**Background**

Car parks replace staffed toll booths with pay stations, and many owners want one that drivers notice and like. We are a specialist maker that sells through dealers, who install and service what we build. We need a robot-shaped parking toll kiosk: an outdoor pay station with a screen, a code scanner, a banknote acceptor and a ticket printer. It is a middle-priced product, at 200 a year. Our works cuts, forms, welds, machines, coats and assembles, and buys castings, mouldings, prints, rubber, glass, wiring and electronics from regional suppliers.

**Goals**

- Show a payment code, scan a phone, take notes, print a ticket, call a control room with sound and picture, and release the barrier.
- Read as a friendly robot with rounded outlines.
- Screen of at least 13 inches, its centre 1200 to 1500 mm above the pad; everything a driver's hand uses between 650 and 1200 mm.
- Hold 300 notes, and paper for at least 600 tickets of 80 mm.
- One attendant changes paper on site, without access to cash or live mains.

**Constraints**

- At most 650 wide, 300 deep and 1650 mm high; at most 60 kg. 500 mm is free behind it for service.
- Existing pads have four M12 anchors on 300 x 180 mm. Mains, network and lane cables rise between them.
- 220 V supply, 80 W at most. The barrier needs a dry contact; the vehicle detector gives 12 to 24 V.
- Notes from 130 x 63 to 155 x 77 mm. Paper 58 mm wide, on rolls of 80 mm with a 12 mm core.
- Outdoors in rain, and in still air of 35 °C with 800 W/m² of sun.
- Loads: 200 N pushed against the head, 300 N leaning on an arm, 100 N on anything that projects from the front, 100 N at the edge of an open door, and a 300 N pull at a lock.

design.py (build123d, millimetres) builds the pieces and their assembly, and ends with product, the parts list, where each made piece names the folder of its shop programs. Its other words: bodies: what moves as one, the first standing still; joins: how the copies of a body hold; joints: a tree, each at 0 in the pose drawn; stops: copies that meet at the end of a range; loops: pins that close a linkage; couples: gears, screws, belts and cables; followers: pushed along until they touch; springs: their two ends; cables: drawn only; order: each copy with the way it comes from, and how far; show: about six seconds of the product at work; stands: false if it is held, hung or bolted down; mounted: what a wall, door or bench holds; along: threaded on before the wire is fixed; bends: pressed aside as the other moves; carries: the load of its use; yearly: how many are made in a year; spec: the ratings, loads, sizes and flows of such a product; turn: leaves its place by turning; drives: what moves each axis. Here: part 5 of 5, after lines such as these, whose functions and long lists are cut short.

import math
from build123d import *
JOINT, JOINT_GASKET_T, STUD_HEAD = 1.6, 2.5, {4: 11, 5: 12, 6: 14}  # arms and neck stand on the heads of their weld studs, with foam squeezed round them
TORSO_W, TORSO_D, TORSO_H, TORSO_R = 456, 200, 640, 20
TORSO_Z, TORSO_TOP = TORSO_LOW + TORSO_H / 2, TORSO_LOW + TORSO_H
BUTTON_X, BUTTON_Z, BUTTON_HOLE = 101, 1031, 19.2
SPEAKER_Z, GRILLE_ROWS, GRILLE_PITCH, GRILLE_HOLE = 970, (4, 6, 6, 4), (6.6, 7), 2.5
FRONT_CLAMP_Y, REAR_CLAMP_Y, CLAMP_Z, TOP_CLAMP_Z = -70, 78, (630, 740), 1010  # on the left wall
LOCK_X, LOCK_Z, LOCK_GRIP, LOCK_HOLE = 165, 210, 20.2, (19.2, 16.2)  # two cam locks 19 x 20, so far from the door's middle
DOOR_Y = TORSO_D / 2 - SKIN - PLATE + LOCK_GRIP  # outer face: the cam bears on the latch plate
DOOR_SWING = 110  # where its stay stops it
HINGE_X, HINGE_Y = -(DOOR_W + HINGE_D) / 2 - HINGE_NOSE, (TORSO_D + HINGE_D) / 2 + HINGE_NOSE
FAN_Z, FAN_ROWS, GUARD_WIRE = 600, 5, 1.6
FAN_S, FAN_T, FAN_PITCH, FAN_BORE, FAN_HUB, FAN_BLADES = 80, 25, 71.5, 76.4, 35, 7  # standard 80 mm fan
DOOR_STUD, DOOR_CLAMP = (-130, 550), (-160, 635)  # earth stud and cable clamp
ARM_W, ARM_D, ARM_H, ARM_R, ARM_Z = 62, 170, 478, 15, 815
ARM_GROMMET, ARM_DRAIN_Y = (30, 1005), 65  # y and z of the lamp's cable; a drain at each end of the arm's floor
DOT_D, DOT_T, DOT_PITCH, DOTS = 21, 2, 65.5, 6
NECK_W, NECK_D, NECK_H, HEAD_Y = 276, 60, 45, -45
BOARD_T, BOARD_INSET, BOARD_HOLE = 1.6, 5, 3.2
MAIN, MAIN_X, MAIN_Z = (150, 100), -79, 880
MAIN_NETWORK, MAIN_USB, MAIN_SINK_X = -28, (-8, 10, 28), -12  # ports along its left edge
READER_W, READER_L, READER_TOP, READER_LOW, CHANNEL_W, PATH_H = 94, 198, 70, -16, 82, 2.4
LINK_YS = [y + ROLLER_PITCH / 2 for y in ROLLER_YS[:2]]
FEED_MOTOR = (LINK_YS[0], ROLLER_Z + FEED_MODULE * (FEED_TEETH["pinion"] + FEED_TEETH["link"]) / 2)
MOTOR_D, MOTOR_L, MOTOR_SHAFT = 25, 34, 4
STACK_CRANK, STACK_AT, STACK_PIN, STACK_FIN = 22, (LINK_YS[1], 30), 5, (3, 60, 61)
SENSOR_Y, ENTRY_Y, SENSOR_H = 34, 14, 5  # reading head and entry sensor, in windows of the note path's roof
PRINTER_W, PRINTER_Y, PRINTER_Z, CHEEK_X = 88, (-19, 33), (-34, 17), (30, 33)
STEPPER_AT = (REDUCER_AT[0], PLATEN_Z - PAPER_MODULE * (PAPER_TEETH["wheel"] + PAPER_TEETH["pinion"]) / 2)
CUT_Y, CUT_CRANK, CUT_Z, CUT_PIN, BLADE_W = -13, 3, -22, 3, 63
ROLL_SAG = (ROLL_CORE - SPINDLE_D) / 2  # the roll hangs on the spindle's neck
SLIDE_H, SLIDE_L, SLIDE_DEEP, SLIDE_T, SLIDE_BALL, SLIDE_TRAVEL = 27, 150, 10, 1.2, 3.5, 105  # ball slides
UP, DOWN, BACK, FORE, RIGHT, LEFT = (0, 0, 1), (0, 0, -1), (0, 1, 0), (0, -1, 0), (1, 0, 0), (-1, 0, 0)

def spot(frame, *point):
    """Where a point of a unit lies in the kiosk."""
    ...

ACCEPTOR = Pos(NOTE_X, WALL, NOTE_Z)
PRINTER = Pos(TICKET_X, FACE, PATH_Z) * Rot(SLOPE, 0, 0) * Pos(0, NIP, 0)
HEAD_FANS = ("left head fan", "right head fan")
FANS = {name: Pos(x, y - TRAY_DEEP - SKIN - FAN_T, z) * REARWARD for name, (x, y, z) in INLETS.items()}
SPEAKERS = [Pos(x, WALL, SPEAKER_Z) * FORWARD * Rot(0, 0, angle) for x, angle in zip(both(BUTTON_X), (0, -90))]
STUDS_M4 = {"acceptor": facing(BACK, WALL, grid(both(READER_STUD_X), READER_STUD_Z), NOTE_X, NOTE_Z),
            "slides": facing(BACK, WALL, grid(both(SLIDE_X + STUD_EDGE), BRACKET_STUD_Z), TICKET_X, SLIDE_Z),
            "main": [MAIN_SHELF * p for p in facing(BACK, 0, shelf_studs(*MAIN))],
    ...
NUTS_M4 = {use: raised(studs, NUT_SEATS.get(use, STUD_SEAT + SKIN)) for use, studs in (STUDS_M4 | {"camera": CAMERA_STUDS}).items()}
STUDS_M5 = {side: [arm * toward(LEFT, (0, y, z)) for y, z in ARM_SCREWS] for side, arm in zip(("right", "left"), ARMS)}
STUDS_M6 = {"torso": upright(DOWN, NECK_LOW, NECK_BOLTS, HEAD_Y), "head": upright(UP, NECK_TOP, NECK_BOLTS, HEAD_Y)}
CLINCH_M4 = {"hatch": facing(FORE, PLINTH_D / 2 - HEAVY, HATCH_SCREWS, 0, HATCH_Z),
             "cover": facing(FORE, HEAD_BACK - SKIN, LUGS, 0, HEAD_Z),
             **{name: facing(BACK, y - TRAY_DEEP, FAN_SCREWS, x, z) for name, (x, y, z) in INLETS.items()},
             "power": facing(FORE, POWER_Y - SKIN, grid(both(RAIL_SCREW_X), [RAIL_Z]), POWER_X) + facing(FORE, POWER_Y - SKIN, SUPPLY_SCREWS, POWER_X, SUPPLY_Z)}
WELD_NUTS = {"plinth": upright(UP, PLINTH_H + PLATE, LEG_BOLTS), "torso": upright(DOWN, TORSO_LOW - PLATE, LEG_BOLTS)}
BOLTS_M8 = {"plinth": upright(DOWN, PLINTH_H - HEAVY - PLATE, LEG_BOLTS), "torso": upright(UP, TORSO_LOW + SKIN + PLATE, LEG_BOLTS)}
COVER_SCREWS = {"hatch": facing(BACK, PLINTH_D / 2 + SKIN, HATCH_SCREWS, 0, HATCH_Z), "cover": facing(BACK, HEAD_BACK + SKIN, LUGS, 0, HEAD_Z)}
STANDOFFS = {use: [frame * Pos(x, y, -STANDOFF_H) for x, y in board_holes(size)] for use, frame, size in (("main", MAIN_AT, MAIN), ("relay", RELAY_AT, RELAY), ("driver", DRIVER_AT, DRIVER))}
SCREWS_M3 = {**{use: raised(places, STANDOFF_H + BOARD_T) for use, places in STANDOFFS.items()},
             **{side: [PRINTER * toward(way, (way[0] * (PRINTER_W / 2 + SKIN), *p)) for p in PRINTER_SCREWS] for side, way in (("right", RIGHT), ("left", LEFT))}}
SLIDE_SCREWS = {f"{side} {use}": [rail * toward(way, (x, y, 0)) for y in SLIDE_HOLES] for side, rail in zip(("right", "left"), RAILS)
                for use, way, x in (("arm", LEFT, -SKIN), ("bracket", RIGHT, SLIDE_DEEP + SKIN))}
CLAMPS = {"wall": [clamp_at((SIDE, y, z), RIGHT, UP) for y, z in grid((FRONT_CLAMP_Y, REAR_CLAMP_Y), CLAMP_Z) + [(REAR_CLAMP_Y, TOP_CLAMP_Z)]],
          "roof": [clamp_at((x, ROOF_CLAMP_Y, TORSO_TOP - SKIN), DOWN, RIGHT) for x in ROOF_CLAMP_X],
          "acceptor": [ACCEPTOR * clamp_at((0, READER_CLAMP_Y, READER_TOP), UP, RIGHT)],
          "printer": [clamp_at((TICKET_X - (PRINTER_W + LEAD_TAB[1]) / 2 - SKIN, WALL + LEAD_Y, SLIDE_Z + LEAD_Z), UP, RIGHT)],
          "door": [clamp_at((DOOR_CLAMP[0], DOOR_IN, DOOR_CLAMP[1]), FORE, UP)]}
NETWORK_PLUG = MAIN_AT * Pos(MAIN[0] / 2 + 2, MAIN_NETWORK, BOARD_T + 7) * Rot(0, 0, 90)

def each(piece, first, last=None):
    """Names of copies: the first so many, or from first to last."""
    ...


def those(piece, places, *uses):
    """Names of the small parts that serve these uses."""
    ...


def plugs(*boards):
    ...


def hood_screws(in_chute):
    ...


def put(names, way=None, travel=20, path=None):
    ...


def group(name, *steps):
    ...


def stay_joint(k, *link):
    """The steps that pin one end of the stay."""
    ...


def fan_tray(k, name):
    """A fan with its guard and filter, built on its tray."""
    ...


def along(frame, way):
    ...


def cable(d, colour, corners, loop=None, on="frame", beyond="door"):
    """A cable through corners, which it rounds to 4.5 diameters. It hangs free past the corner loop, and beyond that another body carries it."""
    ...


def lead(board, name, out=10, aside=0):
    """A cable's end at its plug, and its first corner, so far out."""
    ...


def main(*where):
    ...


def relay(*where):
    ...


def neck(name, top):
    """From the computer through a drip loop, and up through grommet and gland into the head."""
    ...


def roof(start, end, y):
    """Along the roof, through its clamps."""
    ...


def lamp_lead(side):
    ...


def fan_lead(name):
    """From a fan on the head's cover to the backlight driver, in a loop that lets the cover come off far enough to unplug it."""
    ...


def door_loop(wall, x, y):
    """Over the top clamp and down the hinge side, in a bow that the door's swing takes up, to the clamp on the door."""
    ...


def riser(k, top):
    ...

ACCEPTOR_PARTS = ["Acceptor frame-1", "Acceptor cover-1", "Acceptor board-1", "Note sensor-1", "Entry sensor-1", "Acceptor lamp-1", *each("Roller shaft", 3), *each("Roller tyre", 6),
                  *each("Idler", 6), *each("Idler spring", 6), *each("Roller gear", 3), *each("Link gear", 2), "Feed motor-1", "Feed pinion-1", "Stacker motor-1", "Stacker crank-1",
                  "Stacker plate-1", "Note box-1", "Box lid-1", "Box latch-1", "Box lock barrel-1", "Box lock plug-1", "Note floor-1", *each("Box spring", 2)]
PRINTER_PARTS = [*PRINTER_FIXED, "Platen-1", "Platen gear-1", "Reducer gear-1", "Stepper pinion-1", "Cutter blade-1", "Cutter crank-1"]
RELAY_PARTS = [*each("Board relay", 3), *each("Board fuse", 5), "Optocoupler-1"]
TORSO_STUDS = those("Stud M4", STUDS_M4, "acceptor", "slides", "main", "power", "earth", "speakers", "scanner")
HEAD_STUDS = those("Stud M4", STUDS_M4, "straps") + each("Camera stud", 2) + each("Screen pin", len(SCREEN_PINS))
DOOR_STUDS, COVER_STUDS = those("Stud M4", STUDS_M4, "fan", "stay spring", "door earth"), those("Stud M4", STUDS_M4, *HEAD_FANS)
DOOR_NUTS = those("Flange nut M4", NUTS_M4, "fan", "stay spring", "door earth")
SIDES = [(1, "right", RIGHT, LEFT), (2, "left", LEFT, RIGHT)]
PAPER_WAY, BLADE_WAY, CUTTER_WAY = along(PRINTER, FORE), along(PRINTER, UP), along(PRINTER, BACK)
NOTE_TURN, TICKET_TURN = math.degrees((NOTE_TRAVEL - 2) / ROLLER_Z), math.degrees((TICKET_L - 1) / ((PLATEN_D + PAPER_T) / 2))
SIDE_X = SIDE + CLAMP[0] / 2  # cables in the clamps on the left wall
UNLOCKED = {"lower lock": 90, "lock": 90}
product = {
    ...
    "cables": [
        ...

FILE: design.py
        *[cable(1.6, colour, [spot(SPEAKERS[0], u, -27, -18.25), spot(SPEAKERS[0], u, -35 - u / 2, -18.25), (u - BUTTON_X, -52, SPEAKER_Z - 35 - u / 2), *main("left speaker", 16, -u / 3)[::-1]])
          for colour, u in (("red", 3), ("black", -3))],
        *[cable(1.6, colour, [spot(SPEAKERS[1], u, -27, -18.25), spot(SPEAKERS[1], u, -85 + u, -18.25), *main("right speaker", 22, -u / 3)[::-1]]) for colour, u in (("red", 3), ("black", -3))],
        cable(3.2, "white", [*relay("right lamp", 26), (-168, 45, 925), *roof(-168, 195, 9), (195, *ARM_GROMMET), *lamp_lead(1)]),
        cable(3.2, "white", [*relay("left lamp", 16), (-178, ARM_GROMMET[0], 925), (-178, *ARM_GROMMET), *lamp_lead(-1)]),
        cable(3.2, "black", [*relay("fan", 16), (-178, REAR_CLAMP_Y + 4, 915), (SIDE_X, REAR_CLAMP_Y + 4, 975), *door_loop(4, 5, 104), (DOOR_CLAMP[0] + 5, 104, FAN_Z),
                             spot(FANS["fan"], 70, 0, 2), spot(FANS["fan"], FAN_S / 2, 0, 2)], 7),
        cable(7, "blue", [*riser(1, 535), (SIDE_X, FRONT_CLAMP_Y, 535), (SIDE_X, FRONT_CLAMP_Y, MAIN_Z + MAIN_NETWORK), spot(NETWORK_PLUG, 0, -22, 0)]),  # network
        cable(7, "black", [*riser(2, 545), *[(SIDE_X, REAR_CLAMP_Y - 7, z) for z in (545, 775)], (-150, REAR_CLAMP_Y - 7, 850), *relay("lane", 34)[::-1]]),  # detector and barrier
        cable(4.5, "grey", [*neck("display", 1205), (-25, -27, 1260), *lead("Display-1", "picture", 32)[::-1]]),
        cable(3.5, "red", [*neck("backlight", 1226), (0, -30, 1226), (60, -30, 1226), *lead("Backlight driver-1", "feed", 18)[::-1]]),
        cable(3.5, "black", [*neck("camera", 1206), (-22, HEAD_Y, 1206), *lead("Camera board-1", "data", 18)[::-1]]),
        cable(3, "white", lead("Backlight driver-1", "light", 16) + lead("Display-1", "light", 25)[::-1]),
        *[cable(3, "black", fan_lead(name)) for name in HEAD_FANS],
        *[cable(d, "red", [spot(ACCEPTOR, *p) for p in (*start, (x, sum(LINK_YS) / 2 + y, start[-1][2]), (x, sum(LINK_YS) / 2 + y, READER_TOP + BOARD_T))]) for d, start, x, y in (
            (2, [(23, FEED_MOTOR[0] + MOTOR_D / 2, FEED_MOTOR[1])], 23, -2), (2, [(25, STACK_AT[0] - MOTOR_D / 2, STACK_AT[1])], 25, 2),  # acceptor motors
            (1.5, [(30, SENSOR_Y, z) for z in (PATH_H / 2 + SENSOR_H, 58)], 26.5, -1.5), (1.5, [(0, ENTRY_Y, z) for z in (PATH_H / 2 + SENSOR_H, 58)], 21, 1))],  # and sensors
        *[cable(1.5, "red", [spot(PRINTER, *p) for p in (start, (start[0], 30, start[2]), (x, 25, z), (x, 25, PRINTER_Z[0]))], on="printer")
          for start, x, z in (((22, STEPPER_AT[0] + 9, STEPPER_AT[1]), -19, -19), ((0, CUT_Y + 28, CUT_Z), -17, -23))],  # printer motors
    ],
    "order": [
        group("plinth back", put("Plinth back-1"), put(those("Clinch nut M4", CLINCH_M4, "hatch"), FORE)),
        put("Anchor plate-1"), put("Plinth front-1", FORE), put("Plinth half-1", RIGHT, 200), put("Plinth half-2", LEFT, 200), put("Plinth deck-1", BACK, 260), put("@plinth back", BACK),
        group("lower flange", put("Leg flange-1"), put(those("Weld nut M8", WELD_NUTS, "plinth"), UP)),
        group("upper flange", put("Leg flange-2"), put(those("Weld nut M8", WELD_NUTS, "torso"), DOWN)),
        group("legs", put("Leg-1"), put(each("Leg web", 2), LEFT, 40), put("Leg-2", LEFT, 40), put("@lower flange", DOWN), put("@upper flange", UP)),
        put("@legs", UP), put(those("Bolt M8", BOLTS_M8, "plinth"), DOWN, 170),
        group("torso front", put("Torso front-1"), put(TORSO_STUDS, BACK)),
        group("torso frame", put("Torso frame-1"), put(["Door collar-1", "Pry guard-1"], BACK), put([*each("Latch plate", 2), "Switch tab-1", *each("Hinge plate", 2)], FORE), put(each("Hinge lower half", 2), BACK)),
        group("torso", put("Torso rim-1"), put(those("Stud M4", STUDS_M4, "relay"), path=[(30, 0, 0), (0, 200, 0)]), put(["Floor plate-1", "Roof plate-1"], BACK, 210), put("Stay post-1", BACK, 60),
              put("@torso front", FORE), put("@torso frame", BACK, 30), put(each("Gland", 3), path=[(0, 0, 70), (0, 200, 0)]), put(each("Gland nut", 3), DOWN),
              put("Neck grommet-1", UP), put("Arm grommet-1", RIGHT), put("Arm grommet-2", LEFT),
              put(those("Cable clamp", CLAMPS, "wall"), path=[(60, 0, 0), (0, 200, 0)]), put(those("Cable clamp", CLAMPS, "roof"), path=[(0, 0, -60), (0, 200, 0)])),
        put("@torso", UP, 30), put(those("Bolt M8", BOLTS_M8, "torso"), path=[(0, 0, 90), (0, 200, 0)]),
        *[step for k, side, out, inward in SIDES for step in (
            group(f"{side} arm frame", put(f"Arm frame-{k}"), put(those("Stud M5", STUDS_M5, side), inward)),
            group(f"{side} arm", put(f"Arm rim-{k}"), put(f"@{side} arm frame", inward), put(f"Arm front-{k}", FORE), put(f"Arm back-{k}", BACK),
                  put(each("Diffuser", DOTS * (k - 1) + 1, DOTS * k), path=[(0, 40, 0), (70 * inward[0], 0, 0)]), put(f"Lamp strip-{k}", path=[(0, -40, 0), (70 * inward[0], 0, 0)]),
                  put(each("Dot", DOTS * (k - 1) + 1, DOTS * k), FORE), put(f"Arm gasket-{k}", inward)),
            put(f"@{side} arm", out), put(those("Flange nut M5", STUDS_M5, side), path=[(70 * inward[0], 0, 0), (0, 200, 0)]))],
        *[group(f"neck flange {k}", put(f"Neck flange-{k}"), put(those("Stud M6", STUDS_M6, end), way)) for k, end, way in ((1, "torso", DOWN), (2, "head", UP))],
        group("neck", put("Neck wall-1"), put("Neck wall-2", BACK), put("@neck flange 1", DOWN), put("@neck flange 2", UP), put("Neck gasket-1", DOWN), put("Neck gasket-2", UP)),
        put("@neck", UP), put(those("Flange nut M6", STUDS_M6, "torso"), path=[(0, 0, -70), (0, 200, 0)]),
        group("head front", put("Head front-1"), put(HEAD_STUDS, BACK, 30)),
        group("head frame", put("Head frame-1"), put(those("Clinch nut M4", CLINCH_M4, "cover"), FORE)),
        group("head", put("Head rim-1"), put("Head plate-1", BACK, 90), put("@head front", FORE, 30), put("@head frame", BACK),
              put("Head gland-1", path=[(0, 0, 50), (0, 100, 0)]), put("Head gland nut-1", DOWN)),
        put("@head", UP), put(those("Flange nut M6", STUDS_M6, "head"), path=[(0, 0, 35), (0, 100, 0)]),
        put(["Screen tape-1", *each("Camera spacer", 2)], BACK, 100), put(["Camera window-1", *each("Infrared window", 2)], path=[(0, 25, 0), (0, 0, 20), (0, 80, 0)]),
        put(["Camera board-1", "Camera lens-1", *each("Infrared lamp", 6), "Microphone-1"], path=[(0, 25, 0), (0, 0, 20), (0, 80, 0)]), put(those("Flange nut M4", NUTS_M4, "camera"), BACK, 100),
        group("display", put(["Display-1", "Display panel-1"]), put("Screen tape-2", FORE)), put("Cover glass-1", BACK, 100), put("@display", BACK, 100),
        group("lower strap", put("Screen strap-1"), put(those("Standoff", STANDOFFS, "driver"), FORE), put("Backlight driver-1", BACK), put(those("Screw M3", SCREWS_M3, "driver"), BACK)),
        put("@lower strap", BACK, 100), put("Screen strap-2", BACK, 100), put(those("Flange nut M4", NUTS_M4, "straps"), BACK, 100),
        put(plugs("Display-1", "Backlight driver-1", "Camera board-1"), BACK, 100),
        *[fan_tray(k, name) for k, name in enumerate(HEAD_FANS, 2)],
        group("head cover", put("Head cover-1"), put(COVER_STUDS, FORE), put(each("Louvre mat", 2, 3), FORE), *[put(f"@{name} tray", FORE) for name in HEAD_FANS],
              put(those("Flange nut M4", NUTS_M4, *HEAD_FANS), FORE, 50)),
        put("Cover gasket-1", BACK), put("@head cover", BACK, 60), put(those("Cover screw", COVER_SCREWS, "cover"), BACK),
        put(["Note hood-1", "Receipt hood-1", "Receipt pocket-1"], FORE), put(hood_screws(False), BACK, 230), put("Paper chute-1", path=[(0, 40, 0), (0, 190, 0)]), put(hood_screws(True), BACK, 230),
        *[put([f"Button body-{k}", f"Button ring-{k}", f"Button cap-{k}"], FORE, 50) for k in (1, 2)], put(each("Panel nut", 2), BACK, 230),
        *[put([f"Speaker-{k}", f"Speaker cone-{k}"], BACK, 230) for k in (1, 2)], put(["Scanner gasket-1", "Acceptor gasket-1"], BACK, 230), put(["Scanner-1", "Scanner funnel-1", "Scanner window-1"], BACK, 230),
        put(those("Flange nut M4", NUTS_M4, "speakers", "scanner") + plugs("Scanner-1"), BACK, 230),
        put(each("Earth washer", 2), BACK, 230), put(each("Ring terminal", 2), BACK, 230), put(those("Flange nut M4", NUTS_M4, "earth"), BACK, 230),
        group("relay", put("Relay shelf-1"), put(those("Standoff", STANDOFFS, "relay"), LEFT), put("Relay board-1", RIGHT), put(["Relay sockets-1", *RELAY_PARTS], RIGHT), put(those("Screw M3", SCREWS_M3, "relay"), RIGHT)),
        put("@relay", path=[(60, 0, 0), (0, 200, 0)]), put(those("Flange nut M4", NUTS_M4, "relay") + plugs("Relay sockets-1"), path=[(60, 0, 0), (0, 200, 0)]),
        group("computer", put("Board shelf-1"), put(those("Standoff", STANDOFFS, "main"), FORE), put(["Main board-1", "Main sockets-1", "Main ports-1", "Main heat sink-1"], BACK),
              put(those("Screw M3", SCREWS_M3, "main"), BACK)),
        put("@computer", BACK, 230), put(those("Flange nut M4", NUTS_M4, "main") + plugs("Main sockets-1"), BACK, 230),
        put("Network plug-1", path=[(-16, 0, 0), (0, 14, 0), (60, 0, 0), (0, 200, 0)]),
        group("acceptor", put(ACCEPTOR_PARTS), put(plugs("Acceptor board-1") + those("Cable clamp", CLAMPS, "acceptor"), UP)), put("@acceptor", BACK, 230), put(those("Flange nut M4", NUTS_M4, "acceptor"), BACK, 230),
        group("power", put("Power plate-1"), put(those("Clinch nut M4", CLINCH_M4, "power"), FORE), put("DIN rail-1", BACK), put(each("Rail screw", 2), BACK),
              put(each("Earth terminal", 2), LEFT, 70), put(["Surge protector-1", "Breaker-1"], RIGHT, 110)),
        put("@power", BACK, 230), put(each("Pillar", 4), BACK, 230), put(["Power supply-1", "Supply cover-1"], BACK, 230), put(each("Supply screw", 2), BACK, 230),
        group("mains cover", put("Mains cover-1"), put(each("Edge guard", 2), FORE, 90)), put("@mains cover", BACK, 230), put(each("Pillar screw", 4), BACK, 150),
        *[group(f"{side} slide", put([f"Cabinet rail-{k}", f"Drawer rail-{k}"]), put(f"{side.title()} printer arm-1", inward), put(those("Slide screw", SLIDE_SCREWS, f"{side} arm"), inward),
                put(f"{side.title()} slide bracket-1", out), put(those("Slide screw", SLIDE_SCREWS, f"{side} bracket"), out)) for k, side, out, inward in SIDES],
        group("printer", put(PRINTER_PARTS), put(plugs("Printer board-1"), along(PRINTER, DOWN)), put("@right slide", RIGHT), put(those("Screw M3", SCREWS_M3, "right"), RIGHT),
              put("Roll spindle-1", LEFT), put("Spindle screw-1", RIGHT), put("@left slide", LEFT), put(those("Screw M3", SCREWS_M3, "left"), LEFT), put(those("Cable clamp", CLAMPS, "printer"), UP),
              put("Ticket-1", CUTTER_WAY, 60), put("Paper roll-1", path=[(0, 0, ROLL_SAG), (-130, 0, 0)])),
        put("@printer", path=[(0, 40, 0), (-30, 0, 0), (0, 190, 0)]), put(those("Flange nut M4", NUTS_M4, "slides"), BACK, 230),
        put(["Door switch-1", "Door plunger-1"], path=[(0, -25, 0), (0, 0, 60), (-40, 0, 0), (0, 100, 0)]), put("Switch nut-1", BACK, 30),
        *stay_joint(1, "Stay link-1"),
        fan_tray(1, "fan"),
        group("door", put("Door-1"), put(["Door stiffener-1", "Stay track-1", *each("Lock plate", 2), *each("Hinge bar", 2), *DOOR_STUDS], FORE), put(each("Hinge upper half", 2), LEFT),
              put(["Door gasket-1", "Louvre mat-1", *those("Cable clamp", CLAMPS, "door")], FORE), put("@fan tray", FORE),
              put(["Earth washer-3", "Stay spring-1"], FORE), put("Ring terminal-3", FORE), put(DOOR_NUTS, FORE),
              *[put([f"Lock barrel-{k}", f"Lock plug-{k}"], BACK, 40) for k in (1, 2)], put(each("Panel nut", 3, 4), FORE, 40), put(each("Lock cam", 2), FORE), put(each("Lock screw", 2), FORE)),
        # The door is hung open and unlocked. The stay is then pinned to its track, and only then is the door shut and locked
        put(each("Hinge ring", 2), UP, 25), put("@door", UP, 25) | {"turn": {"at": (HINGE_X, HINGE_Y, 0), "axis": UP, "angle": 100}},

        *stay_joint(2),
        put("Access cover-1", BACK), put(those("Cover screw", COVER_SCREWS, "hatch"), BACK), put("Banknote-1", FORE, 220),
    ],
    "show": [
        {"move": UNLOCKED, "seconds": 0.3}, {"move": {"door": DOOR_SWING}, "seconds": 0.7}, {"move": {"printer drawer": SLIDE_TRAVEL}, "seconds": 0.4},
        {"move": {"printer drawer": 0}, "seconds": 0.4}, {"move": {"door": 0}, "seconds": 0.6}, {"move": dict.fromkeys(UNLOCKED, 0), "seconds": 0.3},
        {"light": True, "move": {"note rollers": NOTE_TURN, **dict.fromkeys(FANS, 1080)}, "seconds": 0.8}, {"move": {"note rollers": 0}, "seconds": 0.8}, {"move": {"stacker crank": 360}, "seconds": 1},
        {"move": {"ticket button": 2.5}, "seconds": 0.2}, {"move": {"ticket button": 0, "platen": TICKET_TURN}, "seconds": 0.9}, {"move": {"cutter": 360}, "seconds": 0.5},
    ],
    "carries": [{"on": ["Note box-1"], "newtons": 3.5}],  # 300 notes
    "stands": False,
    "mounted": ["Anchor plate-1"],
    "spec": {"size": [TORSO_W + 2 * (JOINT + ARM_W), 254, 1500], "grams": 55000, "volts": 220, "watts": 80,
             "work": [{"drive": "cutter", "by": "motor", "out": "blade", "travel": 2 * CUT_CRANK, "newtons": 12, "rated": 60},
                      {"drive": "stacker crank", "by": "motor", "out": "stacker", "travel": 2 * STACK_CRANK, "newtons": 8, "rated": 320}],
             "loads": [{"on": "Head front-1", "newtons": 200, "way": BACK}, {"on": "Arm rim-1", "newtons": 300, "way": DOWN},  # a push on the head, and someone who leans on an arm
                       *[{"on": name, "newtons": 100, "way": DOWN} for name in ("Note hood-1", "Receipt hood-1", "Receipt pocket-1")], {"joint": "door", "newtons": 100},
                       {"on": "Door-1", "newtons": 300, "way": BACK, "at": (LOCK_X, DOOR_Y, TORSO_Z + LOCK_Z)}]},  # a pull at a lock
}
